We run field trials and public demonstrations for space agencies, in exhibition halls and in dry quarries. We need a full-size legged lunar explorer with a solar panel, driven by radio. Visitors should see it walk forwards and backwards, steer, pick up a stone, bring up soil and send a television picture of its work.

It works under Earth's gravity on firm, dusty ground, in dry weather from 0 to 35 °C. Two people lift it onto a trestle, and it walks through ordinary doorways on its own feet. Anyone nearby must be able to stop it by hand. Letting go of the stop must not restart it, and it must keep standing with the power off.

It is a premium product, built to order, but the money should go into the walking and not into decoration. Our own small metalworking shop makes it. There is no budget for dies or moulds, and one fitter assembles and services each machine with hand tools.

| Target or limit | Value |
|---|---|
| Yearly volume | 2 |
| Mass | at most 70 kg |
| Width when walking straight (800 mm doorways) | at most 750 mm |
| Speed, straight on level ground | at least 0.3 m/s |
| Loose stones to walk over | 40 mm high |
| Cross slope, walking and steering | 10° |
| Soil brought up from | at least 40 mm deep |
| Stone to pick up | 0.5 kg, 50 mm thick |
| Reach on the ground ahead of the body | at least 400 mm |
| On-board supply, to suit our chargers | 24 V |
| Draw in level walking | at most 180 W |
| Walking time without sun | at least 30 min |
| Recharge from the sun | within one clear day |

---

**Six legs, but not twelve motors**

The machine must stand at every moment, even with the power cut. With four legs I would have to shift the weight before each step. With six, three feet are always down while the other three swing, so I take six: a pair at the nose and a pair at each rear corner. The doorway sets the track. With the rear pairs 510 mm apart, the outermost screws of the legs are 646 mm apart.

A motor for each lift and each swing would allow any gait, but each would have to be strong. I estimate that a front foot carries up to 350 N, about 300 mm out from its hip, which is 105 N m. A 22 mm gear motor of 1 N m behind a 60:1 worm at 45% gives 27 N m. I would need twelve drives, the six for lifting four times as strong, each with its encoder and power bridge, for one fitter to set up and service. So one motor turns one camshaft for all six legs, and I accept a fixed step.

The motor gives 0.26 N m. Through a 26:1 gearhead and an 80:19 spur pair at 78%, that is 22 N m at 50 rpm. By my statics level walking asks 10 to 16.

**Feet that stay level while they are down**

Each tripod has its own cam, with one lobe for the stride and one for the lift. Followers on a shaped cam would need return springs that load the camshaft all the time. I use round eccentrics of 50 mm with ball bearings and straps, which push and pull and can be turned on a lathe.

A plain eccentric never rests, though, so the foot would rise and sink throughout its stance. The lift straps therefore work through toggles that stand on the stride levers, and these hold the feet level while they are down. Shafts of 22 mm carry the motion to the outer rear legs, and 30 mm tubes turning on those shafts serve the inner ones.

**Thin legs under Earth's gravity**

The lift rod passes about 63 mm from the front hip, so it pulls with 105 / 0.063 = 1.7 kN. It holds a stack of disc springs that opens only from 1,715 N. The stack is meant to stay shut on level ground and gives 2.5 mm when a foot lands on an obstacle. The margin is slim: with a few per cent more weight the springs would start to work at every step. Their load tolerance alone can use that up, so before release each stack needs more preload.

The stride rod acts 40 mm below the knee, and I estimate 2.8 kN in it at full steering lock. Where the shin's tube begins, 56 mm below the knee, that bends a 310 mm front shin with 2,800 × 40 × 254/310 = 92 N m. The spigot there is 14.9 mm thick, so it sees 280 MPa. Annealed stainless yields at about 210, so thighs, shins, levers and stride rods are of 42CrMo4, bought quenched and tempered to a yield of 750 MPa.

**Steering with a fixed step**

Driving the two sides at different speeds would need a second walking drive. Instead the front pair swings ±30° on a kingpin, through a 60:1 worm that holds without a brake. It gives 30 N m, 40 at its peak, against the 12 to 19 I expect on level ground and the 30 that a cross slope of 10° can ask. A gear motor of 1 N m would stop at 27, so I take the 2 N m one that also spins the auger and hold it to 1.5 N m, to spare the worm wheel: 1.5 × 60 × 0.45 = 40. It steers at 7° a second.

In a turn the rear legs want different steps, so each rear stride path has a balance bar, centred by rubber and stopped by steel at ±8° and ±2.5°. The feet still skid a little. Steering also raises or lowers a planted front foot by up to 17 mm between straight ahead and full lock, because the rods' balls can't all lie on the kingpin.

**Picking up, digging and charging**

Two arms stand at the nose, one with a claw and one with the television camera. All four shoulders and elbows use the same 20:1 worm head, which holds its load without power. With the claw arm level, the stone takes 0.5 × 9.81 × 0.60 = 2.9 N m, and about 1.1 kg of arm at 0.3 m takes 3.2 more. The drive gives 0.85 × 20 × 0.42 = 7.1 N m. The arms share their room with the front legs, so the controller moves them clear before a turn.

An auger with three flights slides through the floor. Its travel of 125 mm takes the point from 77 mm below the soles to 48 above them.

Cells on the deck would be simplest, but the deck has only 0.13 m². Two leaves of 830 × 258 mm on a ridge have 0.43 m² and give 50 W. A 40:1 worm tilts them from 0 to 45° on a mast of three struts. Aluminium honeycomb keeps them light.

Twenty NiMH C cells give 24 V and 4.5 Ah. Someone on the far side couldn't easily reach a single stop button, so each flank has one, wired in series. Either cuts the drives and lets the walking motor's spring brake close, and only a new start command releases it.

**Making two a year**

Nothing here may need a die. Floor, shell and deck are laser-cut stainless, and the shell is bent. The rockers are drawn as flat layers, with arms mostly 8 mm thick, so that they can be milled from two sides. Shafts, rods and cams are turned. The legs' tubes are silver-soldered to machined ends over 25 mm laps. At about 650 °C that can soften this steel, so strength and fatigue life at the laps have to be proved on samples. Worm housings are milled aluminium, with inside corners that an end mill can reach. Motors, bearings, bushes, worm wheels and rod ends are bought.

The cross shafts run through several bulkheads, and separate drilling wouldn't line up their bearings. The fitter lines the bulkheads up on the floor and reams the dowel holes through both.

**Wiring, assembly and service**

Four boards stack on the left bulkhead. Leads to arms and roof leave through 10 mm grommets, which pass a motor's 6 mm plug beside three other leads.

The steering box goes on the floor first, then cams, straps, rockers and stride shafts as one bench-built unit, then the two bulkheads beside the cams, boards, batteries and auger. The lift shaft, torque tubes, end plates, rear wall and legs follow, then the shell from below, the arms and the roof. For service the machine stands on a trestle and the shell comes off downward, past the legs.

**Where it stands against the brief**

- Volume of 2: suits these processes; not costed.
- Mass: met, about 61 kg of 70. That is 31 kg for each of two people, but grips for them aren't in the model yet.
- Width: met, 646 mm of 750.
- Speed: 2 steps of about 0.22 m × 50 rpm / 60 = 0.37 m/s. The step is an estimate, so to be tested, also backwards with the motor reversed.
- 40 mm stones: to be tested. I expect the feet to rise at least 53 mm, but the raised auger's point clears the ground by only 48, and the body heaves as it walks. If the point strikes, the auger needs more travel.
- 10° cross slope: to be tested. Straight ahead I estimate the centre of mass 264 mm up and 90 mm inside the feet, which is 19°. Steering across the slope can ask 30 N m, and the motor peaks at 40. The 90 mm shrinks to 47 at 20° of steering and to about 18 at full lock, so past 20° the machine creeps, on level ground only. As a slope of 10° moves the centre of mass 264 × tan 10° = 47 mm downhill, the tilt sensor narrows the lock there to ±10° and lets the machine only creep while it steers. At 10° about (90 + 47) / 2 = 68 mm are left; less 47 for the slope and 4 for the creeping stride, that is 17 mm. It turns only in wide arcs there. Straight ahead at full speed the stride takes 32 instead of 4, so only 90 − 47 − 32 = 11 mm are left on the slope.
- Soil: to be tested. The lowest flight reaches 47 mm below the soles, but firm ground may stop a 54 mm flight that is pushed with 150 N, which must then be narrower.
- Stone: the arm lifts 0.5 kg and the claw opens 75 mm. Its grip on a dusty stone is to be tested, and so is the lift once clutches make the arm heavier.
- Reach: met, √(604² − 274²) − 30 = about 508 mm ahead of the nose at ground level, against 400.
- Supply: 24 V, but a full charge takes 31.7 V. Whether the buyer's chargers can give that is still to be asked, and the model still needs a socket for them.
- Draw: 16 N m at 50 rpm is 84 W at the cams, about 150 W from the battery with losses and electronics. To be tested; a hard step can briefly take more.
- Walking time: 108 Wh / 180 W = 36 min at rated capacity. Cells give less at this current, so to be tested.
- Recharge: the leaves give 1.5 A, so 4.5 Ah / 1.5 A = 3 h in full sun before losses; to be tested.
- Stop: there is a button on each flank, and the latch prevents a restart. At 145 + 108 = 253 mm above the ground, though, their reach isn't shown while it walks; if it fails, the mast needs a button.
- Standing without power: the worms hold. The brake must hold 16 / (26 × 80/19) = 0.15 N m at the motor, more on a slope; its torque is still to be specified.
- Dust, 0 to 35 °C: not shown. The rods' openings need gaiters, and the heat inside the body has to be worked out.
- Radio and television: range to be tested.

One more need is missed: the roof and arms have no slipping clutches, so a person leaning on them can overload their worm wheels. A broken tooth would drop them, so before release they need such clutches, in roomier worm housings, and encoders on the joints themselves: after a slip the motors' own would mislead the controller, and an arm could meet a front leg. The torque at which the clutches slip and the size of their housings are still to be worked out, and the model has neither these nor the joint encoders yet.

design.py (build123d, millimetres) builds the pieces and their assembly, and ends with product, the parts list, where each made piece names the folder of its shop programs. Its other words: bodies: what moves as one, the first standing still; joins: how the copies of a body hold; joints: a tree, each at 0 in the pose drawn; stops: copies that meet at the end of a range; loops: pins that close a linkage; couples: gears, screws, belts and cables; springs: their two ends; cables: drawn only; order: each copy with the way it comes from, and how far; show: about six seconds of the product at work; digs: goes into the ground; yearly: how many are made in a year; spec: the ratings, loads, sizes and flows of such a product; drives: what moves each axis; tools: tool points with their payload; balances: it walks, flies, swims or balances; tolerances: datums, sizes and fits that matter, by piece. Part 1 of 5:

FILE: design.py
"""One motor turns two cams, one for each tripod. Each cam has a stride lobe and a lift lobe. Straps on the lobes
rock the stride levers directly and the lift levers through toggles, which stand on the stride levers and keep
the feet level while they are down. The tripods change over as the stride reverses.
Push rods take both motions out to the legs. The nose is at x = 0 and the robot walks toward -x; its left is -y."""

import cmath
from collections import defaultdict, namedtuple
from contextlib import contextmanager
from math import acos, asin, atan2, cos, degrees, pi, radians, sin, sqrt, tan

from build123d import *


# ---------------------------------------------------------------- sizes
# Heights named ..._H count from the belly. A point of the linkage is a complex number: outward + 1j * up.
FIT, SNUG, GAP, LEAD_IN = 0.04, 0.02, 0.2, 0.3  # running and driving clearance off a shaft, side play, chamfer at a seat's mouth
PRESS, LIGHT_PRESS = 0.02, 0.01  # interference of dowels and bearing rings; a light press has retaining compound too
DRIVEN_IN = 0.035  # interference of a post that is loaded in bending
SLIP, BRAZE = 0.03, 0.1  # play of a seat for retaining compound, and of one for silver solder
THRUST_ROOM, THRUST_T = 1, 0.95  # the gap for a thrust washer, and the washer

# Body
SOLES = 77  # the ground lies this far above z = 0, which is the point of the lowered auger in its hole
BELLY, DEPTH, LENGTH, WIDTH, NOSE, CORNER = SOLES + 145, 152, 335, 600, 50, 76
SHELL_T, SHELL_R, FLOOR_T, DECK_T, REAR_T = 2.5, 3, 6, 3, 5
WALL_H = DEPTH - DECK_T
FLANK = complex(LENGTH - CORNER, (WIDTH - NOSE) / 2)
NOSE_SILL_H = 28
NOSE_NOTCHES = (13, NOSE_SILL_H, WALL_H), (19, 94, 114)  # back along the flank, from, to; the second clears the stride rods at full lock
WALL_TAB_Y, WALL_TAB = 236, 24  # tabs of the rear wall pass the hips' thrust to the deck
CHEEK_Y, CHEEK_T, CHEEK_X = 48, 10, (41, 300)
CHEEK_FOOT_X, CHEEK_DOWEL_X, CHEEK_TOP_X = (48, 185, 280), (59, 255), (90, 185)
END_T, END_X, END_FOOT_X, END_DOWEL_X, END_SCREW_X, END_SCREW_H = 12, 264, (280, 314), (269.5, 324.5), 308, (28, 100)
END_Y = WIDTH / 2 - SHELL_T - END_T
END_SCREW_Y, END_REAR_H = END_Y + END_T / 2, (50, 110)
FLANK_SCREWS, FLANK_SCREW_H, REAR_SCREWS_Y = (40, 190, 340), 3.7, (-200, -80, 80, 200)
CABLE_WAY, LOW_CABLE_WAY, ARM_CABLE = 115 + 133j, 125 + 28j, (96, 128)  # through the cheeks and the flanks
GROMMET_HOLE, GROMMET_BORE = 13, 10  # a motor's plug passes beside three leads
RIVET_D, RIVET_PITCH, FLANK_RIVETS, REAR_RIVETS, FLANK_RIVETS_AT = 3, 36, 9, 16, 214  # along the deck's edges
STRIP_W, STRIP_T = 10, 2

# Walking drive
CAM_X, CAM_H, CAM_ANGLE, LIFT_LAG = 167, 70, 36, 82
STRIDE_THROW, LIFT_THROW, LOBE_D, CAMSHAFT_D = 9, 11, 50, 20
KEY, KEY_DEPTH, PINION_BORE, PINION_KEY, HUB_KEYWAY, BACKLASH = 6, 3.5, 12, 4, {4: 1.8, 6: 2.8}, 0.1  # keys to DIN 6885
STRAP_BORE, STRAP_LIP, STRAP_RING, LOBE_BEARING_W = 65, 62, 76, 7
LINK_T, WEB_T, LEVER_T, PIN_D, BUSH_D, EYE_R, BLEND = 3, 6, 8, 8, 10, 7.5, 5.5
LOW, HIGH = 115 + 41j, 115 + 130j  # stride and lift rocker axes, outward from the cam and up from the belly
STRIDE_STRAP, TOGGLE, STRIDE_PIN, STRIDE_PIN_D = 115, 24, 35j, 10
TOGGLE_SPIGOT, TOGGLE_HEAD = 7, 9
LIFT_TIP, STRIDE_TIP, STUD_OUT = 32 - 80j, 28 + 58j, 9.5
Rocker = namedtuple("Rocker", "end side anchor crank prongs lift_tip stride_tip lift_y", defaults=[0])
ROCKERS = {  # tripod A: outer rear legs and right front leg; B: the others
    "rear A": Rocker(1, 1, -25 + 12j, -45 - 15j, (82 - 8j, 78 + 7j), LIFT_TIP, STRIDE_TIP),
    "front A": Rocker(-1, 1, -30 + 12j, -50 - 4j, (77 - 14j, 86 + 12j), 20 - 82j, 31 + 56.5j, lift_y=-4),
    "rear B": Rocker(1, -1, -15 + 19j, -47 - 18j, (91 - 4j, 77 + 3j), LIFT_TIP, STRIDE_TIP),
    "front B": Rocker(-1, -1, -11 + 16j, -46 - 2j, (95 - 15j, 89 + 14j), 33.5 - 60.5j, 27.5 + 58j),
}
# A rocker's layers count outward from the inner face of its lift strap. The front stride balls lie as near the kingpin
# as their rods allow, and the right lift ball lies beyond the middle plane, where it works against its stride ball.
# From straight ahead to full lock a planted foot still rises or sinks by up to 17.
FRONT_FACE, FRONT_STRIDE_Y = STUD_OUT, 8.5
REAR_FACE = FRONT_FACE + LEVER_T + GAP
STRIDE_LAYER = LEVER_T + LINK_T + 2 * GAP
ROCKER_BUSH, ROCKER_TOP, CRANK_HUB, ARM_HUB, PINNED_HUB, TUBE_HUB = 20, STRIDE_LAYER + LEVER_T, 11.5, 16, 17, 18
CRANK_ELBOW = 14 + 30j
ROCKER_FOOT = ROCKER_TOP - ROCKER_BUSH
LIFT_LOBE = (REAR_FACE - GAP - LOBE_BEARING_W, REAR_FACE + LOBE_BEARING_W)
STRIDE_LOBE = tuple(y + ROCKER_TOP + GAP for y in LIFT_LOBE)
CAM_WAIST = (LIFT_LOBE[1] + STRIDE_LOBE[0]) / 2
CAM_LENGTH, MAIN_BEARING = 44.5, (20, 42, 12)
BEARING_Y = CAM_LENGTH + MAIN_BEARING[2]  # outer face of the main bearings
AXLE_D, AXLE_END, SHAFT_D, SHAFT_BUSH, TUBE_D, TUBE_BORE = 14, 10, 22, 25, 30, 24
CRANK_HUB_W, CRANK_BUSH = CHEEK_Y - THRUST_ROOM - FRONT_FACE, 15  # the bell cranks' hubs reach from the nose post to the cheeks
SHAFT_END, TUBE_START, CRANKED_T, LIFT_ARM_W, LIFT_ARM_PINS, CRANK_PIN_D = 297, CHEEK_Y + CHEEK_T + 0.5, LEVER_T + 2 * GAP + WEB_T, 28, (7, 21), 6
OUTER_LEVER_Y = END_Y - GAP - CRANKED_T  # the outer lift levers locate their shaft between the end plates
TIE, TIE_D, TIE_END = 31 - 7j, 22, 16
Spherical = namedtuple("Spherical", "name bore outside width race ball")  # to ISO 12240-1
GE10, GE12, GE17 = Spherical("Spherical", 10, 19, 9, 6, 16), Spherical("Outer pivot", 12, 22, 10, 7, 18), Spherical("Inner pivot", 17, 30, 14, 10, 25)
OUTER_BALANCE, BALANCE_CRANK_T, BALANCE_STOP, STOP_HOLE = 30 + 15j, 10.5, 15 - 18j, 11
INNER_BALANCE, STOP_BORE, STOP_PLAY = 16 + 53j, 22, 2.7
LONG_BAR_D = STOP_BORE - STOP_PLAY
CENTRING_RING, CENTRING_SLEEVE, CENTRING_T = 17, 27, 4
OUTER_PIVOT_Y, INNER_PIVOT_Y = REAR_FACE + ROCKER_TOP - ROCKER_BUSH / 2, REAR_FACE + ROCKER_TOP - GE17.race / 2
OUTER_SPAN, INNER_SPAN = (ROCKER_BUSH + BALANCE_CRANK_T) / 2 + GAP, INNER_PIVOT_Y + TUBE_START + LEVER_T / 2
DIFFERENTIAL = {  # swing of the short and the long balance bar, as far as their stops
    1: round(degrees((STOP_HOLE - PIN_D) / 2 * abs(OUTER_BALANCE / BALANCE_STOP) / OUTER_SPAN), 2),
    -1: round(degrees(STOP_PLAY / 2 / (2 * ROCKER_BUSH - GE17.race / 2 - CENTRING_T)), 2),
}
SPUR_MODULE, WHEEL_TEETH, PINION_TEETH, SPUR_W, SPUR_Y, GEAR_HUB_D, GEAR_HUB_W = 1.5, 80, 19, 12, 60, 34, 25
MOTOR_AT = complex(CAM_X, CAM_H) + cmath.rect(SPUR_MODULE * (WHEEL_TEETH + PINION_TEETH) / 2, radians(29))
MOTOR_PILLARS, PILLAR, PILLAR_SPIGOT, MOTOR_PCD = (25 + 31j, -25 + 31j, 18 - 36j), 18, (8, 2), 40
CAM_KEYS = ((-26, 32), (26, 32), (SPUR_Y + GEAR_HUB_W / 2, 22))  # middle, length; the left cam's key lies opposite the others

# Legs
PAIR_Y, LEG_Y, HIP_H, HIP_OUT, HIP_W, HIP_NECK, HIP_EYE = 255, 21, 135, 11, 16, 17, 52
FRAME_W, FRAME_T, FRAME_H, FRAME_WINDOW, LUG, LUG_OUT = 72, 8, 29, 62, 15, 20
SILL_SCREW_Y, SILL_SCREW_H, HIP_PIN = 5.5, 34, 32
THIGH, THIGH_D, THIGH_BORE, KNEE_LUG, LIFT_LUG, STRIDE_ARM, STRIDE_OUT = 290, 13, 8, 100, -65 - 18j, 40, 38
BRAZED_LAP = 25
REAR_SHIN, FRONT_SHIN, SHIN_D, SHIN_BORE, SHIN_HEAD, ANKLE_POST = 352, 310, 19, 15, 56, 130
KNEE_D, KNEE_W, KNEE_T, KNEE_TONGUE, KNEE_PIN, KNEE_BUSH = 33, 22, 12, 22, 10, 8
TONGUE_ROOT, POST_SEAT, POST_COLLAR, POST_DRAW = 5, 14, 16, 0.5
SHIN_FLATS = KNEE_T + 2 * (GAP + KNEE_BUSH)
FOOT_L, FOOT_W, FOOT_SLOPE, ANKLE_H, ANKLE_D, ANKLE_SHOULDER, TONGUE_T, KNEE_THROAT = 144, 38, 12, 12, 12, 10.9, 6, 21
WIRE_UP, WIRE_TOE, WIRE_HOLE = 25.5, 34, 2
WAVE = 0.5  # fitted height of the wave washer beside a tongue
ROD_END, ROD_THREAD, ROD_THREAD_L, BALL_D, ROD_BALL_W, STUD_D, STUD_L, POST_SHOULDER = 30, 6, 14, 12.7, 9, 8, 7.5, 16  # rod ends to ISO 12240-4, series K
LONG_ROD, SHORT_ROD, ROD_D, ROD_NECK, PLUNGER, PLUNGER_THREADS, PLUNGER_IN = 309, 294, 8.5, 20, 203, (10.5, 18), 9
LONG_PLUNGER = 214  # for the right front leg, whose lift rod is the longest
BARREL_AT, BARREL_D, BARREL_BORE = ROD_END + 3, 15, 13
BARREL_SPIGOT, PISTON, PISTON_PIN, STOP_PIN_D, SPRING_STACK, GIVE = 8, 19, 3.5, 3, 88.8, 2.5
BARREL = 2 * BARREL_SPIGOT + PISTON + SPRING_STACK
LEVER_Y = OUTER_LEVER_Y - PAIR_Y  # inner face of the rear levers, from the middle of a pair
TUBE_END = OUTER_LEVER_Y - (CRANKED_T - LEVER_T) / 2 - 0.5

# Steering
KINGPIN_X, YOKE_REACH, YOKE_W, POST_T, POST_SCREWS_X, POST_TOP_X = 20, 33, 22, 10, (88, 111), 32
POST_FOOT_X, UPPER_KINGPIN, LOWER_YOKE_W, LOCK = (81, 118), 10, 30, 30
STEER_SKEW, MOTOR_NOTCH = 15, (66, 105, 30)  # the steering motor points out toward the right flank, through a notch in the cheek
SECTOR_HALF, SECTOR_HUB, COVER_LEDGE = 39, 12.5, 1
BOX_SCREWS, BOX_DOWELS = ((22, -4), (-38, -2), (-40, 23)), ((36, 28), (-24, -8))  # from the kingpin: along the worm, toward it

# Worm drives of the arms, the steering and the panel; the worms are hardened and hard chromed and run in MoS2 grease
WORM_MODULE, WORM_PITCH_D, WORM_ROOM, WORM_JOURNAL, WORM_WASHER = 1.25, 12.5, 17, 6, 1
MOTOR_NOSE, MOTOR_SHAFT, MOTOR_SOCKET, NOSE_FLAT, MOTOR_PLUG, ARM_MOTOR_L, SERVO_MOTOR_L = 12, 4, 6.2, 5.5, 6, 62, 76
NOSE_SCREW, NOSE_IN, WORM_IN, COLLAR_IN = 5, 8, 10, 18  # from a housing's back to the set screw, the nose's end, the worm and its collar
PLUG_THREAD, PLUG_L, HUB_BUSH, CAP_RIM = 18, 7, 5, 4
WORM_HELIX, WORM_ROOT, WORM_TIP = degrees(asin(WORM_MODULE / WORM_PITCH_D)), WORM_PITCH_D / 2 - 1.25 * WORM_MODULE, WORM_PITCH_D / 2 + WORM_MODULE
WORM_LEAD = pi * WORM_MODULE / cos(radians(WORM_HELIX))
CORNERS = {8: 11, 12: 16}  # driving squares: across flats, across corners
Gearing = namedtuple("Gearing", "wheel cap worm motor teeth centres face width hub square pocket back front")
SMALL = Gearing("Small worm wheel", "Small wheel cap", "Worm", "Arm motor", 20, 18.8, 10, 21, 14, 8, 29, 32, 16)
LARGE = Gearing("Large worm wheel", "Large wheel cap", "Long worm", "Slewing motor", 40, 31.4, 12, 23, 20, 12, 54, 36, 24)
STEERING = LARGE._replace(wheel="Steering sector", cap="Steering cover", motor="Servo motor", teeth=60, centres=44, pocket=80)

# Arms
MOUNT_ALONG, SHOULDER_H, SWIVEL_OUT, SWIVEL_ALONG, TURRET_D = 33, 129, 32, 66, 31
SHOULDER_OUT, SPLAY, ARM_D, ARM_BORE, SPIGOT, UPPER_ARM, FOREARM, NECK = 44, 6, 20, 17, 14, 230, 272, 42
CLAW_SHAFT = NECK + SPIGOT + 0.8  # shut in between the worm and the motor's shaft
FORK_THROAT, FORK_BODY, FORK_LUG, STUB_PIN = 18.5, 25, 3, 10
LEAD_HOLE, LEAD_BUSH, LEAD_PITCH, FOREARM_LEAD = 8, 2.5, 12, 30
FORK_W = SMALL.width + 2 * (GAP + FORK_LUG)
SWIVEL_BLOCK, SWIVEL_TOP_H, SPINDLE_SEAT, SPINDLE = 32, 114, 18, 23
SHOULDER_SLANT = degrees(cmath.phase(FLANK)) + SPLAY
MOUNT_SCREWS, BLOCK_SCREWS = (-7, 7), (8, 24)
CAMERA_W, CAMERA_EDGE, CAMERA_SEAT, CAMERA_SOCKET, CAMERA_FEET = 44, 4, 16, 8, (25, 75)
CAMERA_FACE = (6 - 38j, 64 - 18j)
CAMERA_SCREWS, CAMERA_AXIS = ((57, 108), (29, 103), (10, 47), (13, -28)), 43

TILT_AT, SPAR_UP, SPAR_D, SPAR_BORE, RAFTER_X, RAFTER_UP, PANEL_X = (245, 0, BELLY + 505), 50, 20, 16, 200, 22, -8
LEAF_L, LEAF_W, LEAF_T, LEAF_SHEET, DROOP, CELL_ROWS, CELL_GAP, CELL_MARGIN = 830, 258, 14, 1.5, 14, 33, 2.4, 7
LEAF_HOLE = 4.8  # ISO 273 coarse, over the core's potted M4 inserts
RAFTER_SCREWS, RAFTER_DEPTH, RIDGE_GAP, LEAF_RELIEF, LEAF_CABLE = (60, 200), 14, 0.5, 4.5, (0, 90)
SADDLE_W, SADDLE_BOSS, SPAR_END = LARGE.width + 2 * (GAP + 6), 15, RAFTER_X + 12
TILT_SCREWS = [(x, y) for x in (-12, 12) for y in (-7, 7)]
STRUTS = (((77, 0), (222, 0)), ((262, -121), (262, -27)), ((262, 121), (262, 27)))  # foot, head
STRUT_D, STRUT_ROD_D, STRUT_PIN_UP, STRUT_TUBE, STRUT_ROD, SLEEVE_AT, SLEEVE, SLEEVE_PINS = 12, 8, 12, 130, 158, 98, 105, (106, 122)
SLEEVE_T, SLEEVE_LEGS, STRUT_SOLE, MAST_T = 1.5, (15, 6), 5, 20
ANTENNA, ANTENNA_D, ANTENNA_Y, ANTENNA_OUT, ANTENNA_STOP, ANTENNA_SHOULDER, ANTENNA_SCREWS = 325, 14, 120, 14, 9, 15, (26, 40)
DECK_CABLE = (88, 19)

# Auger
AUGER_AT, AUGER_D, FLIGHT_D, FLIGHT_PITCH, FLIGHT_T, FIRST_FLIGHT, AUGER_L = (218, -186), 10, 54, 64, 1.5, 50, 208
AUGER_RING = 6
LIP_AT, LIP_ROOT, LIP_W, LIP_ANGLE, LIP = 9, 10, 14, 20, 7.5
COLLAR_D, COLLAR_H, COLLAR_BORE, COLLAR_PCD, COLLAR_ANGLES = 112, 16, 58, 66, (60, 180, 300)
QUILL_D, QUILL_H, QUILL_L, FEED, FEED_H, FEED_TEETH, DOG_H = 32, -14, 164, 125, 131, 18, 118
GUIDE_H, GUIDE_T, GUIDE_FRONT, GUIDE_BACK, GUIDE_SCREWS = 108, 38, 22, 35, (-12, 30)
GUIDE_SLOT, DOG_WAY, CABLE_GROOVE, AUGER_POINT = 8, 2.5, 3, 12
FEED_SHAFT, FEED_W, FEED_OUT, FEED_SCREWS = 6, 10, QUILL_D / 2 - 1 + FEED_TEETH / 2, ((12, 11), (12, -18))

# Electrics
BATTERY, BATTERY_AT, CELL_D = (131, 53, 52), (187.5, 116.5), 26  # two rows of five C cells (IEC HR14), with their tabs and wrap
TRAY_FLOOR, TRAY_H, TRAY_WALL, PAD_T, CLAMP_W, CLAMP_T = 2, 8, 2.5, 3, 20, 4
BATTERY_SCREWS = (-BATTERY[0] / 2 - 6, BATTERY[0] / 2 + 6)
BOARD, BOARD_HOLES, BOARD_T, BOARD_AT = (125, 66), (115, 56), 1.6, 190 + 112j
BOARD_STACK = (("Servo board", 8), ("Servo board", 14), ("Command board", 14), ("Power board", 12))  # and the room under each
RADIO_AT = (136, 100)
SWITCH_BOX, SWITCH_BOX_AT, SWITCH_BOX_SCREWS, SWITCH_L = (84, 36, 38), (225, 108), (-37.5, 37.5), 30  # on the right flank, clear of legs and arms
SWITCHES = {"Main switch": (-17, 12), "Stop button": (17, 16)}  # place, thread
STOP_BOX_L, STOP_BOX_AT, STOP_BOX_SCREWS, STOP_SWITCH = 50, (200, 108), (-20.5, 20.5), {"Stop button": (0, 16)}  # on the left flank
LEAD_D, POWER_D = 2.5, 5
FRONT, REAR, BOTTOM = -1 + 0j, 1 + 0j, -1j
SOCKETS = {  # the board's edge, and the way along it, counter-clockwise from its middle
    "Servo board": {"J1": (FRONT, -15.5), "J2": (FRONT, 0), "J3": (FRONT, 15.5), "J4": (BOTTOM, -34), "J5": (BOTTOM, -10), "J6": (REAR, 10), "J7": (REAR, -10)},
    "Command board": {"J1": (BOTTOM, -36), "J2": (FRONT, -13), "J3": (REAR, 10), "J4": (FRONT, 6), "J5": (FRONT, 16)},
    "Power board": {"J1": (REAR, -15.5), "J2": (REAR, 0), "J3": (REAR, 15.5)},
}
UPRIGHT_SOCKETS = {"J4": 33 - 28j, "J5": -57 + 18j, "J6": -57 + 8j, "J7": -29 + 29j, "J8": -28j, "J9": 18 - 28j, "J10": 30 + 0j}  # on the power board's open face

# Materials and finishes. Screws are of class 10.9 or better, and every thread is set with medium thread locker.
STAINLESS, FREE_CUTTING, STRUCTURAL, BRONZE = "stainless steel 304", "stainless steel 303", "structural steel S355", "phosphor bronze"
ALLOY_STEEL = "alloy steel 42CrMo4"  # bought quenched and tempered to 30 HRC, yield 750 MPa
ALUMINIUM, HARD_ALUMINIUM, SHEET_ALUMINIUM = "aluminium 6061-T6", "aluminium 7075-T6", "aluminium 5052-H32"
WHITE, IVORY, SLATE, RED, RIM, PALE = "#ebe9d6 paint", "#dcd9c6 paint", "#565d70 paint", "#c5302a paint", "#4a566f paint", "#a9b0bc paint"
STEEL, BRIGHT, ZINC, ANODISED, BLACK = "stainless steel", "steel", "zinc steel", "aluminium", "black rubber"

STEER, TILT, CANT, SWIVEL, ANTENNA_DOWN = 12, 14.7, 7, 10, 94
LEG_POSE = {"rear A": (1.85, 38, 0), "rear B": (16, -15, 0), "front A": (8.31, -1.3, 0), "front B": (14.1, 21.7, 40)}  # thigh, shin, sole
ARM_POSE = {"left": (-53.5, 72), "right": (-29.5, 60)}  # upper arm, elbow

X, Y, Z = Vector(1, 0, 0), Vector(0, 1, 0), Vector(0, 0, 1)
PITCH = {3: 0.5, 4: 0.7, 5: 0.8, 6: 1, 8: 1.25, 12: 1, 16: 1, 18: 1}
CLEARANCE = {3: 3.4, 4: 4.5, 5: 5.5, 6: 6.6}


# ---------------------------------------------------------------- sketches and features
def xy(point):
    return point.real, point.imag


def turn(angle):
    return cmath.rect(1, radians(angle))


def at(origin, z=Z, x=None):
    return Plane(origin, x_dir=x, z_dir=z).location


def spot(place, x=0, y=0, z=0):
    return (place * Pos(x, y, z)).position


def aim(place, direction):
    return spot(place, *direction) - place.position


def outline(*corners):
    """A polygon through corners (x, y) or (x, y, radius)."""
    with BuildSketch() as sketch:
        area = sum(a[0] * b[1] - a[1] * b[0] for a, b in zip(corners, corners[1:] + corners[:1]))
        Polygon(*[c[:2] for c in corners[:: 1 if area > 0 else -1]], align=None)
        for x, y, radius in (c for c in corners if len(c) == 3):
            fillet(sketch.vertices().sort_by_distance((x, y, 0))[0], radius)
    return sketch.sketch


def webs(*chains, blend=0):
    """Eyes (point, radius) joined by their tangents, chain by chain; blend rounds the inside corners."""
    with BuildSketch() as sketch:
        for chain in chains:
            if len(chain) == 1:
                with Locations(xy(chain[0][0])):
                    Circle(chain[0][1])
            for (a, ra), (b, rb) in zip(chain, chain[1:]):
                along, lean = (b - a) / abs(b - a), cmath.rect(1, acos((ra - rb) / abs(b - a)))
                left, right = along * lean, along / lean
                with BuildLine():
                    ThreePointArc(xy(a + ra * left), xy(a - ra * along), xy(a + ra * right))
                    Line(xy(a + ra * right), xy(b + rb * right))
                    ThreePointArc(xy(b + rb * right), xy(b + rb * along), xy(b + rb * left))
                    Line(xy(b + rb * left), xy(a + ra * left))
                make_face()
    return blended(sketch.sketch, blend) if blend else sketch.sketch


def blended(shape, radius):
    """An outline with its inside corners rounded."""
    with BuildSketch() as sketch:
        add(shape)
        offset(amount=radius)
        offset(amount=-radius)
    return sketch.sketch


def d_section(d, off=0.0):
    """A shaft of diameter d with its driving flat toward +x."""
    with BuildSketch() as sketch:
        Circle((d - off) / 2)
        with Locations((flat_at(d) - off / 2, 0)):
            Rectangle(d, d, align=(Align.MIN, Align.CENTER), mode=Mode.SUBTRACT)
    return sketch.sketch


def flat_at(d):
    return d / 2 - (0.5 if d < 8 else 1)


def fan(radius, half, hub):
    """A sector of a circle about +y, on a round hub."""
    with BuildSketch() as sketch:
        Circle(radius)
        add(outline((0, 0), *[xy(2j * radius * turn(a)) for a in (-half, 0, half)]), mode=Mode.INTERSECT)
        Circle(hub)
    return sketch.sketch


def gear_section(module, teeth, addendum=1):
    """Involute teeth of 20 degrees, one of them on +x."""
    pitch = module * teeth / 2
    base, root, tip = pitch * cos(radians(20)), pitch - 1.25 * module, pitch + addendum * module

    def flank(r):
        roll = acos(min(base / r, 1))
        return cmath.rect(r, (pi * module / 2 - BACKLASH) / (2 * pitch) + tan(radians(20)) - radians(20) - tan(roll) + roll)
    start = max(base, root)
    side = [flank(r) for r in (start, (start + tip) / 2, tip)]
    with BuildSketch() as sketch:
        with BuildLine():
            for k in range(teeth):
                here, following = turn(360 * k / teeth), turn(360 * (k + 1) / teeth)
                rising, falling = [xy(p.conjugate() * here) for p in side], [xy(p * here) for p in side[::-1]]
                ThreePointArc(*rising)
                Line(rising[-1], falling[0])
                ThreePointArc(*falling)
                gap = [side[0] * here, flank(root) * here, flank(root).conjugate() * following, side[0].conjugate() * following]
                Polyline(*map(xy, gap if start > root else gap[1:3]))
        make_face()
    return sketch.sketch


def turned(*profile):
    """A solid of revolution about z from corners (diameter, z) or (diameter, z, chamfer)."""
    with BuildPart() as part:
        with BuildSketch(Plane.XZ) as section:
            add(outline(*[(c[0] / 2, c[1]) for c in profile]))
            for d, z, size in (c for c in profile if len(c) == 3):
                chamfer(section.vertices().sort_by_distance((d / 2, z, 0))[0], size)
        revolve(axis=Axis.Z)
    return part.part


def tube(d, bore, length, start=0):
    return turned((bore, start), (d, start), (d, start + length), (bore, start + length))


def pin(d, length, bore=0):
    return turned((bore, 0), (d, 0, 0.5), (d, length, 0.5), (bore, length))


Bore = namedtuple("Bore", "kind at along d depth through mouth")


def plain(point, along, d, depth, through=True, mouth=0):
    return Bore("drill", Vector(point), Vector(along).normalized(), d, depth, through, mouth)


def sunk(point, along, size, depth):
    """For a countersunk screw to ISO 10642."""
    return plain(point, along, CLEARANCE[size], depth, mouth=2.24 * size)


def reamed(point, along, d, depth, through=True):
    return plain(point, along, d, depth, through, d + 2 * LEAD_IN)._replace(kind="ream")


def dowelled(point, along, d, depth, through=True):
    """Reamed under size, to grip a dowel."""
    return plain(point, along, d - PRESS, depth, through)._replace(kind="ream")


def pinned(middle, along, d, width):
    """For a coiled spring pin: drilled right through, and countersunk at both ends."""
    return [plain(Vector(middle) - way * width / 2, way, d, depth, mouth=d + 2) for way, depth in ((along, width), (-along, 2))]


def tapped(point, along, d, depth, through=False):
    return plain(point, along, d, depth, through)._replace(kind="tap")


def socket(point, along, d, depth):
    """A hole with a flat bottom."""
    return plain(point, along, d, depth, False)._replace(kind="flat")


def bored(point, along, d, depth, through=False):
    """A seat that is finished with the boring head."""
    return plain(point, along, d, depth, through)._replace(kind="bore")


def housed(point, along, d, depth, through=False):
    """A bored seat with a lead-in."""
    return bored(point, along, d, depth, through)._replace(mouth=round(d + 2 * LEAD_IN, 1))


def drilled(blank, *bores, studs=()):
    """The blank with its holes. studs: outside threads (d, from z, to z) on the piece's axis."""
    with BuildPart() as part:
        add(blank)
        for b in bores:
            wall = [(b.mouth, 0), (b.d, (b.mouth - b.d) / 2)] if b.mouth else [(b.d, 0)]
            wall.append((b.d, b.depth))
            if b.kind == "tap" and not b.through:
                wall += [(b.d - PITCH[b.d], b.depth), (b.d - PITCH[b.d], b.depth + 2 * PITCH[b.d])]
            point = 0 if b.through or b.kind in ("flat", "bore") else wall[-1][0] / 2 / tan(radians(59))
            add(at(b.at, b.along) * turned((0, 0), *wall, (0, wall[-1][1] + point)), mode=Mode.SUBTRACT)
    piece = part.part
    piece.blank, piece.bores = blank, bores
    piece.threads = [thread(False, b.d, b.at, b.at + b.along * b.depth) for b in bores if b.kind == "tap"]
    piece.threads += [thread(True, d, Z * start, Z * end) for d, start, end in studs]
    return piece


def thread(male, d, start, end):
    return {"male": male, "d": d, "pitch": PITCH[d], "from": list(start), "to": list(end)}


def plate(sketch, t, *holes):
    """A flat blank with cut holes (x, y, d)."""
    with BuildPart() as part:
        with BuildSketch():
            add(sketch)
            for x, y, d in holes:
                with Locations((x, y)):
                    Circle(d / 2, mode=Mode.SUBTRACT)
        extrude(amount=t)
    return part.part


def layered(*layers):
    """A blank from layers (sketch, from z, to z)."""
    with BuildPart() as part:
        for sketch, low, high in layers:
            extrude(Plane.XY.offset(low) * sketch, high - low, dir=Z)
    return part.part


def block(xs, ys, zs):
    return Solid.make_box(xs[1] - xs[0], ys[1] - ys[0], zs[1] - zs[0], Plane((xs[0], ys[0], zs[0])))


def across(width):
    return -width / 2, width / 2


def with_flat(shaft, d, start, end):
    with BuildPart() as part:
        add(shaft)
        add(block((flat_at(d) - SNUG / 2, d), across(2 * d), (start, end)), mode=Mode.SUBTRACT)
    return part.part


def with_square(shaft, flats, length):
    """A driving square, milled on a shaft from z = 0."""
    with BuildPart() as part:
        add(shaft)
        with BuildSketch():
            Circle(flats)
            Rectangle(flats - SNUG, flats - SNUG, mode=Mode.SUBTRACT)
        extrude(amount=length, mode=Mode.SUBTRACT)
    return part.part


def square(flats, angle=0):
    with BuildSketch() as sketch:
        Rectangle(flats, flats, rotation=angle)
    return sketch.sketch


def with_motor_socket(spindle, z, way):
    """The end of a spindle at z takes a gearmotor's flatted shaft."""
    with BuildPart() as part:
        add(spindle)
        extrude(Plane.XY.offset(z) * d_section(MOTOR_SHAFT), way * MOTOR_SOCKET, mode=Mode.SUBTRACT)
    return drilled(part.part, plain((0, 0, z), Z * way, 2 * flat_at(MOTOR_SHAFT), MOTOR_SOCKET + 2, False))


# ---------------------------------------------------------------- body
def plan(inset, rear, *radius):
    """The body's corners, from the left rear round the nose to the right rear."""
    slope = cmath.phase(FLANK)
    right = [(inset, NOSE / 2 - inset * tan(pi / 4 - slope / 2), *radius), (FLANK.real + inset * tan(slope / 2), WIDTH / 2 - inset, *radius), (rear, WIDTH / 2 - inset)]
    return [(c[0], -c[1], *c[2:]) for c in right[::-1]] + right


def on_flank(side, along, z):
    """A place on the outside of a slanted wall, measured from the nose: x runs aft along it, z out of it."""
    aft = Vector(FLANK.real, side * FLANK.imag).normalized()
    return at(Vector(0, side * NOSE / 2, z) + aft * along, Z.cross(aft) * side, aft)


def collar_screws():
    return [xy(COLLAR_PCD / 2 * turn(a)) for a in COLLAR_ANGLES]


def under_box(*points):
    """Points of the steering box, in the floor's plan."""
    return [xy(KINGPIN_X + complex(z, -x) * turn(-STEER_SKEW)) for x, z in points]


FLOOR_SCREWS = [
    *[(x, s * (CHEEK_Y + CHEEK_T / 2)) for s in (1, -1) for x in CHEEK_FOOT_X],
    *[(x, s * END_SCREW_Y) for s in (1, -1) for x in END_FOOT_X],
    *[(x, 0) for x in POST_SCREWS_X],
    *under_box(*BOX_SCREWS),
    *[(AUGER_AT[0] + GUIDE_BACK + LEVER_T / 2, AUGER_AT[1] + y) for y in GUIDE_SCREWS],
]
FLOOR_DOWELS = [(x, s * y) for s in (1, -1) for xs, y in ((CHEEK_DOWEL_X, CHEEK_Y + CHEEK_T / 2), (END_DOWEL_X, END_SCREW_Y)) for x in xs]
DECK_SCREWS = [(POST_TOP_X, 0), *[(x, s * (CHEEK_Y + CHEEK_T / 2)) for s in (1, -1) for x in CHEEK_TOP_X], *[(END_SCREW_X, s * END_SCREW_Y) for s in (1, -1)]]
BOARD_POSTS = [BOARD_AT + complex(i * BOARD_HOLES[0], j * BOARD_HOLES[1]) / 2 for i in (1, -1) for j in (1, -1)]


def make_floor():
    rear = LENGTH - REAR_T
    blank = plate(outline(*plan(SHELL_T, rear, SHELL_R + 1)), FLOOR_T, (*AUGER_AT, COLLAR_BORE))
    edges = [on_flank(s, along, FLANK_SCREW_H) for s in (1, -1) for along in FLANK_SCREWS]
    return drilled(
        blank,
        *[plain((x, y, FLOOR_T), -Z, CLEARANCE[5], FLOOR_T) for x, y in FLOOR_SCREWS],
        *[dowelled((x, y, FLOOR_T), -Z, 5, FLOOR_T) for x, y in FLOOR_DOWELS + under_box(*BOX_DOWELS)],
        *[plain((x, y, FLOOR_T), -Z, CLEARANCE[5], FLOOR_T) for x, y in under_box((NOSE_SCREW - STEERING.back, STEERING.centres))],
        *[plain((BATTERY_AT[0] + x, s * BATTERY_AT[1], FLOOR_T), -Z, CLEARANCE[4], FLOOR_T) for s in (1, -1) for x in BATTERY_SCREWS],
        *[plain((AUGER_AT[0] + x, AUGER_AT[1] + y, FLOOR_T), -Z, CLEARANCE[3], FLOOR_T) for x, y in collar_screws()],
        *[tapped(spot(e, z=-SHELL_T), aim(e, -Z), 3, 9) for e in edges],
        *[tapped((rear, y, FLOOR_T / 2), -X, 3, 7) for y in REAR_SCREWS_Y],
    )


def make_shell():
    with BuildPart() as part:
        extrude(outline(*plan(0, LENGTH, SHELL_R + SHELL_T), *plan(SHELL_T, LENGTH, SHELL_R)[::-1]), WALL_H)
        for back, low, high in NOSE_NOTCHES:
            jambs = [tuple(spot(on_flank(s, back, 0), z=out))[:2] for s, out in ((1, 20), (1, -5), (-1, -5), (-1, 20))]
            extrude(Plane.XY.offset(low) * outline(*jambs), high - low, mode=Mode.SUBTRACT)
    holes = [(on_flank(-1, MOUNT_ALONG, SHOULDER_H + h), CLEARANCE[4]) for h in MOUNT_SCREWS]
    holes += [(on_flank(1, SWIVEL_ALONG, SWIVEL_TOP_H - h), CLEARANCE[4]) for h in BLOCK_SCREWS]
    holes += [(on_flank(s, ARM_CABLE[0], ARM_CABLE[1]), GROMMET_HOLE) for s in (1, -1)]
    holes += [(on_flank(1, *SWITCH_BOX_AT) * Pos(x, 0), GROMMET_HOLE) for x, _ in SWITCHES.values()]
    holes += [(on_flank(1, *SWITCH_BOX_AT) * Pos(x, 0), CLEARANCE[4]) for x in SWITCH_BOX_SCREWS]
    holes += [(on_flank(-1, *STOP_BOX_AT) * Pos(x, 0), GROMMET_HOLE) for x, _ in STOP_SWITCH.values()]
    holes += [(on_flank(-1, *STOP_BOX_AT) * Pos(x, 0), CLEARANCE[4]) for x in STOP_BOX_SCREWS]
    edges = [on_flank(s, along, FLANK_SCREW_H) for s in (1, -1) for along in FLANK_SCREWS]
    return drilled(
        part.part,
        *[plain(p.position, aim(p, -Z), d, SHELL_T) for p, d in holes],
        *[sunk(e.position, aim(e, -Z), 3, SHELL_T) for e in edges],
        *[sunk((END_SCREW_X, s * WIDTH / 2, h), Y * -s, 3, SHELL_T) for s in (1, -1) for h in END_SCREW_H],
    )


def make_rear_wall():
    """x runs across the body, y up, z aft."""
    with BuildPart() as part:
        with BuildSketch():
            Rectangle(WIDTH - 2 * SHELL_T, WALL_H, align=(Align.CENTER, Align.MIN))
            with Locations((WALL_TAB_Y, WALL_H), (-WALL_TAB_Y, WALL_H)):
                Rectangle(WALL_TAB, 2 * DECK_T)
            with Locations((PAIR_Y, FRAME_H + 10), (-PAIR_Y, FRAME_H + 10)):
                RectangleRounded(FRAME_WINDOW, HIP_H - LUG / 2 - FRAME_H - 10, 4, align=(Align.CENTER, Align.MIN), mode=Mode.SUBTRACT)
        extrude(amount=REAR_T)
    return drilled(
        part.part,
        *[tapped((s * PAIR_Y + k * SILL_SCREW_Y, SILL_SCREW_H, REAR_T), -Z, 4, REAR_T, True) for s in (1, -1) for k in (1, -1)],
        *[tapped((s * PAIR_Y, HIP_H, REAR_T), -Z, 5, REAR_T, True) for s in (1, -1)],
        *[plain((y, FLOOR_T / 2, REAR_T), -Z, CLEARANCE[3], REAR_T) for y in REAR_SCREWS_Y],
        *[sunk((s * END_SCREW_Y, h, REAR_T), -Z, 4, REAR_T) for s in (1, -1) for h in END_REAR_H],
    )


def make_deck():
    half, inner = WALL_TAB / 2 + 0.5, LENGTH - REAR_T
    notches = [c for y in (WALL_TAB_Y, -WALL_TAB_Y) for c in ((LENGTH, y + half), (inner, y + half), (inner, y - half), (LENGTH, y - half))]
    blank = plate(outline(*plan(0, LENGTH, SHELL_R + SHELL_T), *notches), DECK_T, (*AUGER_AT, QUILL_D + 1), (*DECK_CABLE, GROMMET_HOLE), *[(*foot, CLEARANCE[4]) for foot, _ in STRUTS])
    rivets = [plain(spot(place, x, 0, DECK_T), -Z, RIVET_D + 0.1, DECK_T) for _, place, count in deck_strips() for x in rivet_row(count)]
    return drilled(blank, *[sunk((x, y, DECK_T), -Z, 3, DECK_T) for x, y in DECK_SCREWS], *rivets)


def rivet_row(count):
    return [RIVET_PITCH * (k - (count - 1) / 2) for k in range(count)]


def deck_strips():
    """Piece, middle and number of rivets of the strips that locate the deck between the walls."""
    inset = STRIP_W / 2 + 2 * GAP
    flanks = [on_flank(s, FLANK_RIVETS_AT, 0) for s in (1, -1)]
    rear = "Rear deck strip", at((LENGTH - REAR_T - inset, 0, 0), Z, Y), REAR_RIVETS
    return [("Flank deck strip", at(spot(wall, z=-SHELL_T - inset), Z, aim(wall, X)), FLANK_RIVETS) for wall in flanks] + [rear]


def deck_strip(count):
    blank = block(across(RIVET_PITCH * (count - 1) + 14), across(STRIP_W), (0, STRIP_T))
    return drilled(blank, *[plain((x, 0, STRIP_T), -Z, RIVET_D + 0.1, STRIP_T) for x in rivet_row(count)])


def make_flank_deck_strip():
    return deck_strip(FLANK_RIVETS)


def make_rear_deck_strip():
    return deck_strip(REAR_RIVETS)


def foot_holes(screws, dowels, t):
    """In the ground lower edge of a bulkhead: the dowels line up its bearings with those of the others."""
    return [tapped((x, FLOOR_T, t / 2), Y, 5, 12) for x in screws] + [reamed((x, FLOOR_T, t / 2), Y, 5, 11, False) for x in dowels]


def cheek(side, *bores):
    """A bulkhead beside the cams, with a shoulder for its main bearing."""
    (front, rear), (start, end, top) = CHEEK_X, MOTOR_NOTCH
    notch = [(start, FLOOR_T), (start, top, 6), (end, top, 6), (end, FLOOR_T)] if side > 0 else []
    with BuildPart() as part:
        with BuildSketch():
            add(outline((front, FLOOR_T), *notch, (rear, FLOOR_T), (rear, 78, 6), (270, 78, 8), (270, 108, 8), (rear, 108, 6), (rear, WALL_H), (front, WALL_H)))
            for centre, d in ((complex(CAM_X, CAM_H), 37), (CABLE_WAY, 20), (MOTOR_AT, 20), (225 + 40j, 40), (LOW_CABLE_WAY, 20), (167 + 126j, 30)):
                with Locations(xy(centre)):
                    Circle(d / 2, mode=Mode.SUBTRACT)
        extrude(amount=CHEEK_T)
    return drilled(
        part.part,
        housed((CAM_X, CAM_H, CHEEK_T * (side > 0)), Z * -side, MAIN_BEARING[1] + SLIP, BEARING_Y + 0.1 - CHEEK_Y),
        *[reamed((CAM_X + axis.real, axis.imag, CHEEK_T * (side > 0)), Z * -side, SHAFT_BUSH, CHEEK_T) for axis in (LOW, HIGH)],
        *[reamed((CAM_X - axis.real, axis.imag, CHEEK_T * (side > 0)), Z * -side, AXLE_END, CHEEK_T) for axis in (LOW, HIGH)],
        *foot_holes(CHEEK_FOOT_X, CHEEK_DOWEL_X, CHEEK_T),
        *[tapped((x, WALL_H, CHEEK_T / 2), -Y, 3, 9) for x in CHEEK_TOP_X],
        *bores,
    )


def make_right_cheek():
    pillars = [(*xy(MOTOR_AT + p), 0) for p in MOTOR_PILLARS]
    return cheek(1, *[socket(p, Z, *PILLAR_SPIGOT) for p in pillars], *[tapped(p, Z, 5, CHEEK_T, True) for p in pillars])


def make_left_cheek():
    return cheek(-1, *[tapped((*xy(p), 0), Z, 3, CHEEK_T, True) for p in BOARD_POSTS])


def make_end_plate():
    """Carries the ends of the cross shafts in a rear corner.."""
    rear = LENGTH - REAR_T
    return drilled(
        plate(outline((END_X, FLOOR_T), (rear, FLOOR_T), (rear, WALL_H), (END_X, WALL_H)), END_T),
        *[reamed((CAM_X + axis.real, axis.imag, END_T), -Z, SHAFT_BUSH, END_T) for axis in (LOW, HIGH)],
        *[tapped((END_SCREW_X, h, END_T), -Z, 3, END_T, True) for h in END_SCREW_H],
        *foot_holes(END_FOOT_X, END_DOWEL_X, END_T),
        *[tapped((rear, h, END_T / 2), -X, 4, 9) for h in END_REAR_H],
        tapped((END_SCREW_X, WALL_H, END_T / 2), -Y, 3, 9),
    )


def make_nose_post():
    """Carries the upper kingpin and the middle of the bell cranks' axles, and stands behind the steering box."""
    pivot, half, (toe, heel) = CAM_X - LOW.real, FRONT_FACE - THRUST_ROOM, POST_FOOT_X
    with BuildPart() as part:
        front = (41, WALL_H), (41, 119), (52, 112, 6), (52, 59, 6), (41, 52), (41, 30), (toe, 30, 4.2)
        extrude(outline((toe, FLOOR_T), (heel, FLOOR_T), (heel, 24, 6), (64, WALL_H), *front), POST_T / 2, both=True)
        extrude(outline((41, 30), (63, 30, 10), (63, 52, 10), (41, 52)), half, both=True)
        extrude(outline((10, 140), (41, 140, 5.5), (41, 119), (64, 119, 6), (64, WALL_H), (10, WALL_H)), half, both=True)
    return drilled(
        part.part,
        *[reamed((pivot, axis.imag, half), -Z, AXLE_D, 2 * half) for axis in (LOW, HIGH)],
        *[tapped((x, FLOOR_T, 0), Y, 5, 12) for x in POST_SCREWS_X],
        reamed((KINGPIN_X, WALL_H, 0), -Y, UPPER_KINGPIN + 2, 9),
        tapped((POST_TOP_X, WALL_H, 0), -Y, 3, 9, True),
    )


def yoke_tongue(width):
    r = width / 2
    return plate(outline((-r, -r, r - 1), (YOKE_REACH, -r), (YOKE_REACH, r), (-r, r, r - 1)), LEVER_T)


def make_upper_tongue():
    return drilled(yoke_tongue(YOKE_W), dowelled((0, 0, LEVER_T), -Z, UPPER_KINGPIN, LEVER_T), tapped((YOKE_REACH, 0, LEVER_T / 2), -X, 5, 12))


def make_lower_tongue():
    with BuildPart() as part:
        add(yoke_tongue(LOWER_YOKE_W))
        extrude(square(STEERING.square), LEVER_T, mode=Mode.SUBTRACT)
    return drilled(part.part, *[tapped((YOKE_REACH, s * SILL_SCREW_Y, LEVER_T / 2), -X, 4, 10) for s in (1, -1)])


# ---------------------------------------------------------------- walking drive
def keyed_bore(d, key):
    """A bore with a keyway to DIN 6885 toward +x."""
    with BuildSketch() as sketch:
        Circle(d / 2)
        Rectangle(d / 2 + HUB_KEYWAY[key], key, align=(Align.MIN, Align.CENTER))
    return sketch.sketch


def cam(side):
    """Lift lobe toward +x and stride lobe, each with a shoulder for its bearings."""
    seat, shoulder, lead = LOBE_D + LIGHT_PRESS, LOBE_D + 3, LOBE_D - 2
    with BuildPart() as part:
        add(tube(25, 0, CAM_LENGTH))
        with Locations((LIFT_THROW, 0)):
            add(turned((0, 0), (lead, 0), (lead, LIFT_LOBE[0]), (seat, LIFT_LOBE[0]), (seat, LIFT_LOBE[1]), (shoulder, LIFT_LOBE[1]), (shoulder, CAM_WAIST), (0, CAM_WAIST)))
        with Locations(xy(STRIDE_THROW * turn(-side * LIFT_LAG))):
            add(turned((0, STRIDE_LOBE[1]), (seat, STRIDE_LOBE[1]), (seat, STRIDE_LOBE[0]), (shoulder, STRIDE_LOBE[0]), (shoulder, CAM_WAIST), (0, CAM_WAIST)))
        extrude(keyed_bore(CAMSHAFT_D, KEY), CAM_LENGTH, mode=Mode.SUBTRACT)
    return part.part


def make_right_cam():
    return cam(1)


def make_left_cam():
    return cam(-1)


def key_side(middle):
    return X if middle > 0 else -X


def make_camshaft():
    """A little shorter than its stack of bearings, cams and gear, which the end washers clamp."""
    start, end = 0.3 - BEARING_Y, SPUR_Y + GEAR_HUB_W - 0.3
    with BuildPart() as part:
        with Locations((0, 0, start)):
            add(pin(CAMSHAFT_D + LIGHT_PRESS, end - start))
        for middle, length in CAM_KEYS:
            with BuildSketch(Plane(key_side(middle) * CAMSHAFT_D / 2 + Z * middle, x_dir=Z, z_dir=X)):
                SlotOverall(length, KEY)
            extrude(amount=KEY_DEPTH, both=True, mode=Mode.SUBTRACT)
    return drilled(part.part, tapped((0, 0, start), Z, 5, 15), tapped((0, 0, end), -Z, 5, 15))


def make_camshaft_washer():
    return pin(26, 3, CLEARANCE[5])


def make_gear_spacer():
    return tube(26, CAMSHAFT_D + 0.1, SPUR_Y - BEARING_Y)


def spur_gear(module, teeth, width, bore):
    with BuildPart() as part:
        extrude(gear_section(module, teeth), width)
        extrude(bore, width, mode=Mode.SUBTRACT)
    return part.part


def make_cam_gear():
    with BuildPart() as part:
        extrude(gear_section(SPUR_MODULE, WHEEL_TEETH), SPUR_W)
        add(tube(GEAR_HUB_D, 0, GEAR_HUB_W))
        extrude(keyed_bore(CAMSHAFT_D, KEY), GEAR_HUB_W, mode=Mode.SUBTRACT)
    return part.part


def make_motor_pinion():
    return spur_gear(SPUR_MODULE, PINION_TEETH, SPUR_W, keyed_bore(PINION_BORE, PINION_KEY))


def motor_screws():
    return [xy(MOTOR_PCD / 2 * turn(90 * k)) for k in range(4)]


def make_motor_plate():
    blank = plate(webs(*[[(0, 28), (p, 7)] for p in MOTOR_PILLARS], blend=6), WEB_T)
    pillars = [hole for p in MOTOR_PILLARS for hole in (socket((*xy(p), WEB_T), -Z, *PILLAR_SPIGOT), plain((*xy(p), WEB_T), -Z, CLEARANCE[5], WEB_T))]
    return drilled(blank, reamed((0, 0, WEB_T), -Z, 25, WEB_T), *[sunk((x, y, WEB_T), -Z, 4, WEB_T) for x, y in motor_screws()], *pillars)


def make_motor_pillar():
    """Its spigots set the gears' centres."""
    d, reach, bore = PILLAR_SPIGOT[0] - SNUG, PILLAR_SPIGOT[1] - GAP, CLEARANCE[5]
    return turned((bore, -reach), (d, -reach, LEAD_IN), (d, 0), (12, 0), (12, PILLAR), (d, PILLAR), (d, PILLAR + reach, LEAD_IN), (bore, PILLAR + reach))


def strap(pins, seat):
    """Its bearing goes in from +z, as far as a lip."""
    fork = [(p, seat / 2 + 3) for p in pins]
    if len(pins) > 1:
        fork.insert(1, (sum(pins) / 2 - 4.5, 7))
    shape = webs([(0, STRAP_RING / 2)], [(0, 6.5), (fork[len(fork) // 2][0], 6.5)], fork, blend=3)
    eyes = [reamed((*xy(p), LEVER_T), -Z, seat, LEVER_T) for p in pins]
    return drilled(plate(shape, LEVER_T, (0, 0, STRAP_LIP)), housed((0, 0, LEVER_T), -Z, STRAP_BORE + SLIP, LOBE_BEARING_W), *eyes)


def make_stride_strap():
    return strap([STRIDE_STRAP], STRIDE_PIN_D + 2)


def lift_strap(rocker):
    return strap([complex(p.real, rocker.side * p.imag) for p in rocker.prongs], BUSH_D)


def make_outer_lift_strap():
    return lift_strap(ROCKERS["rear A"])


def make_inner_lift_strap():
    return lift_strap(ROCKERS["rear B"])


def make_right_lift_strap():
    return lift_strap(ROCKERS["front A"])

def make_left_lift_strap():
    return lift_strap(ROCKERS["front B"])


def make_toggle_link():
    """Two of them, riveted on two pins like a chain's outer link, straddle strap and rocker: 3.3 kN make 52 MPa in the bushes."""
    eyes = [reamed((x, 0, LINK_T), -Z, TOGGLE_SPIGOT, LINK_T)._replace(mouth=TOGGLE_HEAD) for x in (0, TOGGLE)]
    return drilled(plate(webs([(0, 7), (TOGGLE, 7)]), LINK_T), *eyes)


def toggle_pin(*end):
    """Its shoulders set the side play. end: a spigot's profile, from the shoulder."""
    half = lambda s: [(d, s * (LEVER_T / 2 + GAP + z), *lead) for d, z, *lead in ((PIN_D, 0), *end)]
    return turned(*half(-1)[::-1], *half(1))


def make_toggle_pin():
    """Both ends are riveted flush into the links' countersinks."""
    return toggle_pin((TOGGLE_SPIGOT, 0), (TOGGLE_SPIGOT, LINK_T - (TOGGLE_HEAD - TOGGLE_SPIGOT) / 2), (TOGGLE_HEAD, LINK_T), (0, LINK_T))


def handed(rocker, blank, *bores):
    """A rocker drawn with x outward and z away from the body's middle, mirrored where its corner of the body asks."""
    if rocker.end == rocker.side:
        flipped = lambda v: Vector(-v.X, v.Y, v.Z)
        blank, bores = blank.mirror(Plane.YZ), [b._replace(at=flipped(b.at), along=flipped(b.along)) for b in bores]
    return drilled(blank, *bores)


def toggle_seat(point):
    return reamed((*xy(point), LEVER_T), -Z, BUSH_D, LEVER_T)


def stud_hole(point, top, depth=LEVER_T):
    return tapped((*xy(point), top), -Z, STUD_D, depth, True)


def race_seat(size, point, top, t):
    """Holds a spherical bearing against a shoulder, in the middle of an eye of thickness t."""
    return housed((*xy(point), top), -Z, size.outside - PRESS, (t + size.race) / 2), plain((*xy(point), top), -Z, size.ball + 1, t)


def stride_rocker(rocker, core, arms, *bores, hub_end=ROCKER_FOOT, more=()):
    """On its core stand a lug for the toggle and, a layer further out, the arms with the stride strap's pin."""
    lug, arm = webs(*core, [(0, 9), (rocker.anchor, EYE_R)], blend=BLEND), webs(*core, *arms, blend=BLEND)
    strap_pin = webs([(STRIDE_PIN, (STRIDE_PIN_D - FIT) / 2)]), ROCKER_TOP, ROCKER_TOP + GAP + LEVER_T
    blank = layered((webs(*core, blend=BLEND), *sorted((hub_end, 0))), (lug, 0, LEVER_T), (lug & arm, LEVER_T, STRIDE_LAYER), (arm, STRIDE_LAYER, ROCKER_TOP), strap_pin, *more)
    return handed(rocker, blank, toggle_seat(rocker.anchor), *bores)


def axle_seat():
    """For two bushes. At full lock a lift rod cocks its crank with 80 N m: 25 MPa at their edges."""
    return reamed((0, 0, CRANK_HUB_W), -Z, AXLE_D + 2, CRANK_HUB_W)


def stride_bell_crank(rocker, *arms):
    boss = webs([(rocker.stride_tip, EYE_R - 0.3)]), FRONT_STRIDE_Y, STRIDE_LAYER
    stud = stud_hole(rocker.stride_tip, ROCKER_TOP, ROCKER_TOP - FRONT_STRIDE_Y)
    return stride_rocker(rocker, [[(0, CRANK_HUB)]], arms, axle_seat(), stud, hub_end=CRANK_HUB_W, more=[boss])


def make_right_stride_bell_crank():
    """One web, as wide at its root as the hub, carries the strap's pin and the ball stud."""
    rocker, hub, elbow = ROCKERS["front A"], (0, CRANK_HUB), (CRANK_ELBOW, 14)
    return stride_bell_crank(rocker, [hub, elbow, (rocker.stride_tip, EYE_R)], [elbow, (STRIDE_PIN, EYE_R), hub])


def make_left_stride_bell_crank():
    """Its arm passes beside the toggle's seat."""
    rocker = ROCKERS["front B"]
    return stride_bell_crank(rocker, [(1, 8.5), (CRANK_ELBOW, 11), (rocker.stride_tip, EYE_R)], [(CRANK_ELBOW, 9), (STRIDE_PIN, EYE_R)])


def make_outer_stride_arm():
    return stride_rocker(
        ROCKERS["rear A"],
        [[(OUTER_BALANCE, 14), (0, ARM_HUB), (BALANCE_STOP, 8)]],
        [[(0, 12), (STRIDE_PIN, EYE_R)]],
        reamed((0, 0, ROCKER_TOP), -Z, SHAFT_BUSH, ROCKER_BUSH),
        *race_seat(GE12, OUTER_BALANCE, ROCKER_TOP, ROCKER_BUSH),
        dowelled((*xy(BALANCE_STOP), ROCKER_TOP), -Z, PIN_D, ROCKER_BUSH),
    )


def make_inner_stride_arm():
    """The long balance bar swings in the bore of its boss, whose far end stops it."""
    foot, bar = ROCKER_TOP - 2 * ROCKER_BUSH, xy(INNER_BALANCE)
    waist, eye = [[(0, ARM_HUB)], [(4, 9), (INNER_BALANCE, 9)]], [(INNER_BALANCE, 18.5)]
    return stride_rocker(
        ROCKERS["rear B"],
        [*waist, [(INNER_BALANCE, CENTRING_SLEEVE / 2 + 2)]],
        [eye, [(4, 9), (STRIDE_PIN, 6.5), *eye]],
        reamed((0, 0, ROCKER_TOP), -Z, SHAFT_BUSH, 2 * ROCKER_BUSH),
        housed((*bar, ROCKER_TOP), -Z, GE17.outside - PRESS, GE17.race),
        socket((*bar, ROCKER_TOP), -Z, GE17.ball, GE17.width),
        reamed((*bar, ROCKER_TOP), -Z, STOP_BORE, 2 * ROCKER_BUSH)._replace(mouth=0),
        socket((*bar, foot), Z, CENTRING_SLEEVE, CENTRING_T),
        hub_end=foot,
        more=[(webs(*waist, eye, blend=BLEND), LEVER_T, STRIDE_LAYER)],
    )


def lift_bell_crank(rocker, *knees):
    """Its leg is bent round the path of the stride rod's ball."""
    arms = webs([(rocker.crank, EYE_R), (-25 + 3j, 8.5), (0, CRANK_HUB), *knees, (rocker.lift_tip, EYE_R)], blend=BLEND)
    blank = layered((arms, 0, LEVER_T), (webs([(0, CRANK_HUB - 0.5)]), LEVER_T, CRANK_HUB_W), (webs([(rocker.lift_tip, EYE_R - 0.3)]), rocker.lift_y, LEVER_T))
    return handed(rocker, blank, axle_seat(), toggle_seat(rocker.crank), stud_hole(rocker.lift_tip, LEVER_T, LEVER_T - rocker.lift_y))


def make_right_lift_bell_crank():
    return lift_bell_crank(ROCKERS["front A"], (-10.5 - 26j, 10), (-6 - 46j, 12))


def make_left_lift_bell_crank():
    return lift_bell_crank(ROCKERS["front B"], (-10 - 26j, 8), (0.5 - 46j, 9), (13 - 59j, 8))


def make_outer_lift_arm():
    """Two coiled spring pins, which take up the error between their holes, pass 155 N m to the lift shaft: 7 kN each, of the 53 that shear one."""
    rocker, hub = ROCKERS["rear A"], [(0, PINNED_HUB)]
    blank = layered((webs(hub, [(0, 14), (rocker.crank, EYE_R)], blend=BLEND), 0, LEVER_T), (webs(hub), LEVER_T, LIFT_ARM_W))
    pins = [hole for z in LIFT_ARM_PINS for hole in pinned(Z * z, -Y, PIN_D, 2 * PINNED_HUB)]
    return handed(rocker, blank, reamed((0, 0, LIFT_ARM_W), -Z, SHAFT_D, LIFT_ARM_W), toggle_seat(rocker.crank), *pins)


def make_inner_lift_arm():
    rocker, core, width = ROCKERS["rear B"], [(0, ARM_HUB), (TIE, 15)], 2 * ROCKER_BUSH
    foot = LEVER_T - width
    blank = layered((webs(core), foot, 0), (webs(core, [(0, 14), (rocker.crank, EYE_R)], blend=BLEND), 0, LEVER_T))
    seats = reamed((0, 0, foot), Z, SHAFT_BUSH, width), reamed((*xy(TIE), foot), Z, TIE_D, width), reamed((*xy(rocker.crank), 0), Z, BUSH_D, LEVER_T)
    return handed(rocker, blank, *seats)


def make_outer_balance_crank():
    """The stride arm's dowel ends its swing in a wide hole, where a rubber ring centres it."""
    t, stop = BALANCE_CRANK_T, (*xy(BALANCE_STOP), BALANCE_CRANK_T)
    return drilled(
        plate(webs([(OUTER_BALANCE, 12.5), (0, ARM_HUB), (BALANCE_STOP, CENTRING_RING / 2 + 2.5)], blend=BLEND), t),
        reamed((0, 0, t), -Z, SHAFT_D, t),
        *race_seat(GE10, OUTER_BALANCE, t, t),
        plain(stop, -Z, STOP_HOLE, t),
        socket(stop, -Z, CENTRING_RING, CENTRING_T),
        plain((-ARM_HUB, 0, t / 2), X, CRANK_PIN_D, 2 * ARM_HUB + 1, False, CRANK_PIN_D + 1),
    )


def tube_lever(eyes, *bores):
    """A flat lever that is silver-soldered on a torque tube."""
    return drilled(plate(webs([(0, TUBE_HUB), *eyes], blend=BLEND), LEVER_T), housed((0, 0, LEVER_T), -Z, TUBE_D + BRAZE, LEVER_T, True), *bores)


def make_inner_balance_crank():
    return tube_lever([(INNER_BALANCE, 12.5)], *race_seat(GE10, INNER_BALANCE, LEVER_T, LEVER_T))


def make_tie_crank():
    return tube_lever([(TIE, 13)], reamed((*xy(TIE), LEVER_T), -Z, TIE_END, LEVER_T))


STRIDE_LEVER = (3 + 35j, 10), (STRIDE_TIP, EYE_R)


def make_inner_stride_lever():
    return tube_lever(STRIDE_LEVER, stud_hole(STRIDE_TIP, LEVER_T))


def cross_hole(z):
    return pinned(Z * z, X, PIN_D, 2 * PINNED_HUB)


def make_outer_stride_lever():
    foot, top = (LEVER_T - CRANKED_T) / 2, (LEVER_T + CRANKED_T) / 2
    blank = layered((webs([(0, PINNED_HUB - 0.5), *STRIDE_LEVER], blend=BLEND), 0, LEVER_T), (webs([(0, PINNED_HUB)]), foot, top))
    return drilled(blank, reamed((0, 0, top), -Z, SHAFT_D, CRANKED_T), stud_hole(STRIDE_TIP, LEVER_T), *cross_hole(LEVER_T / 2))
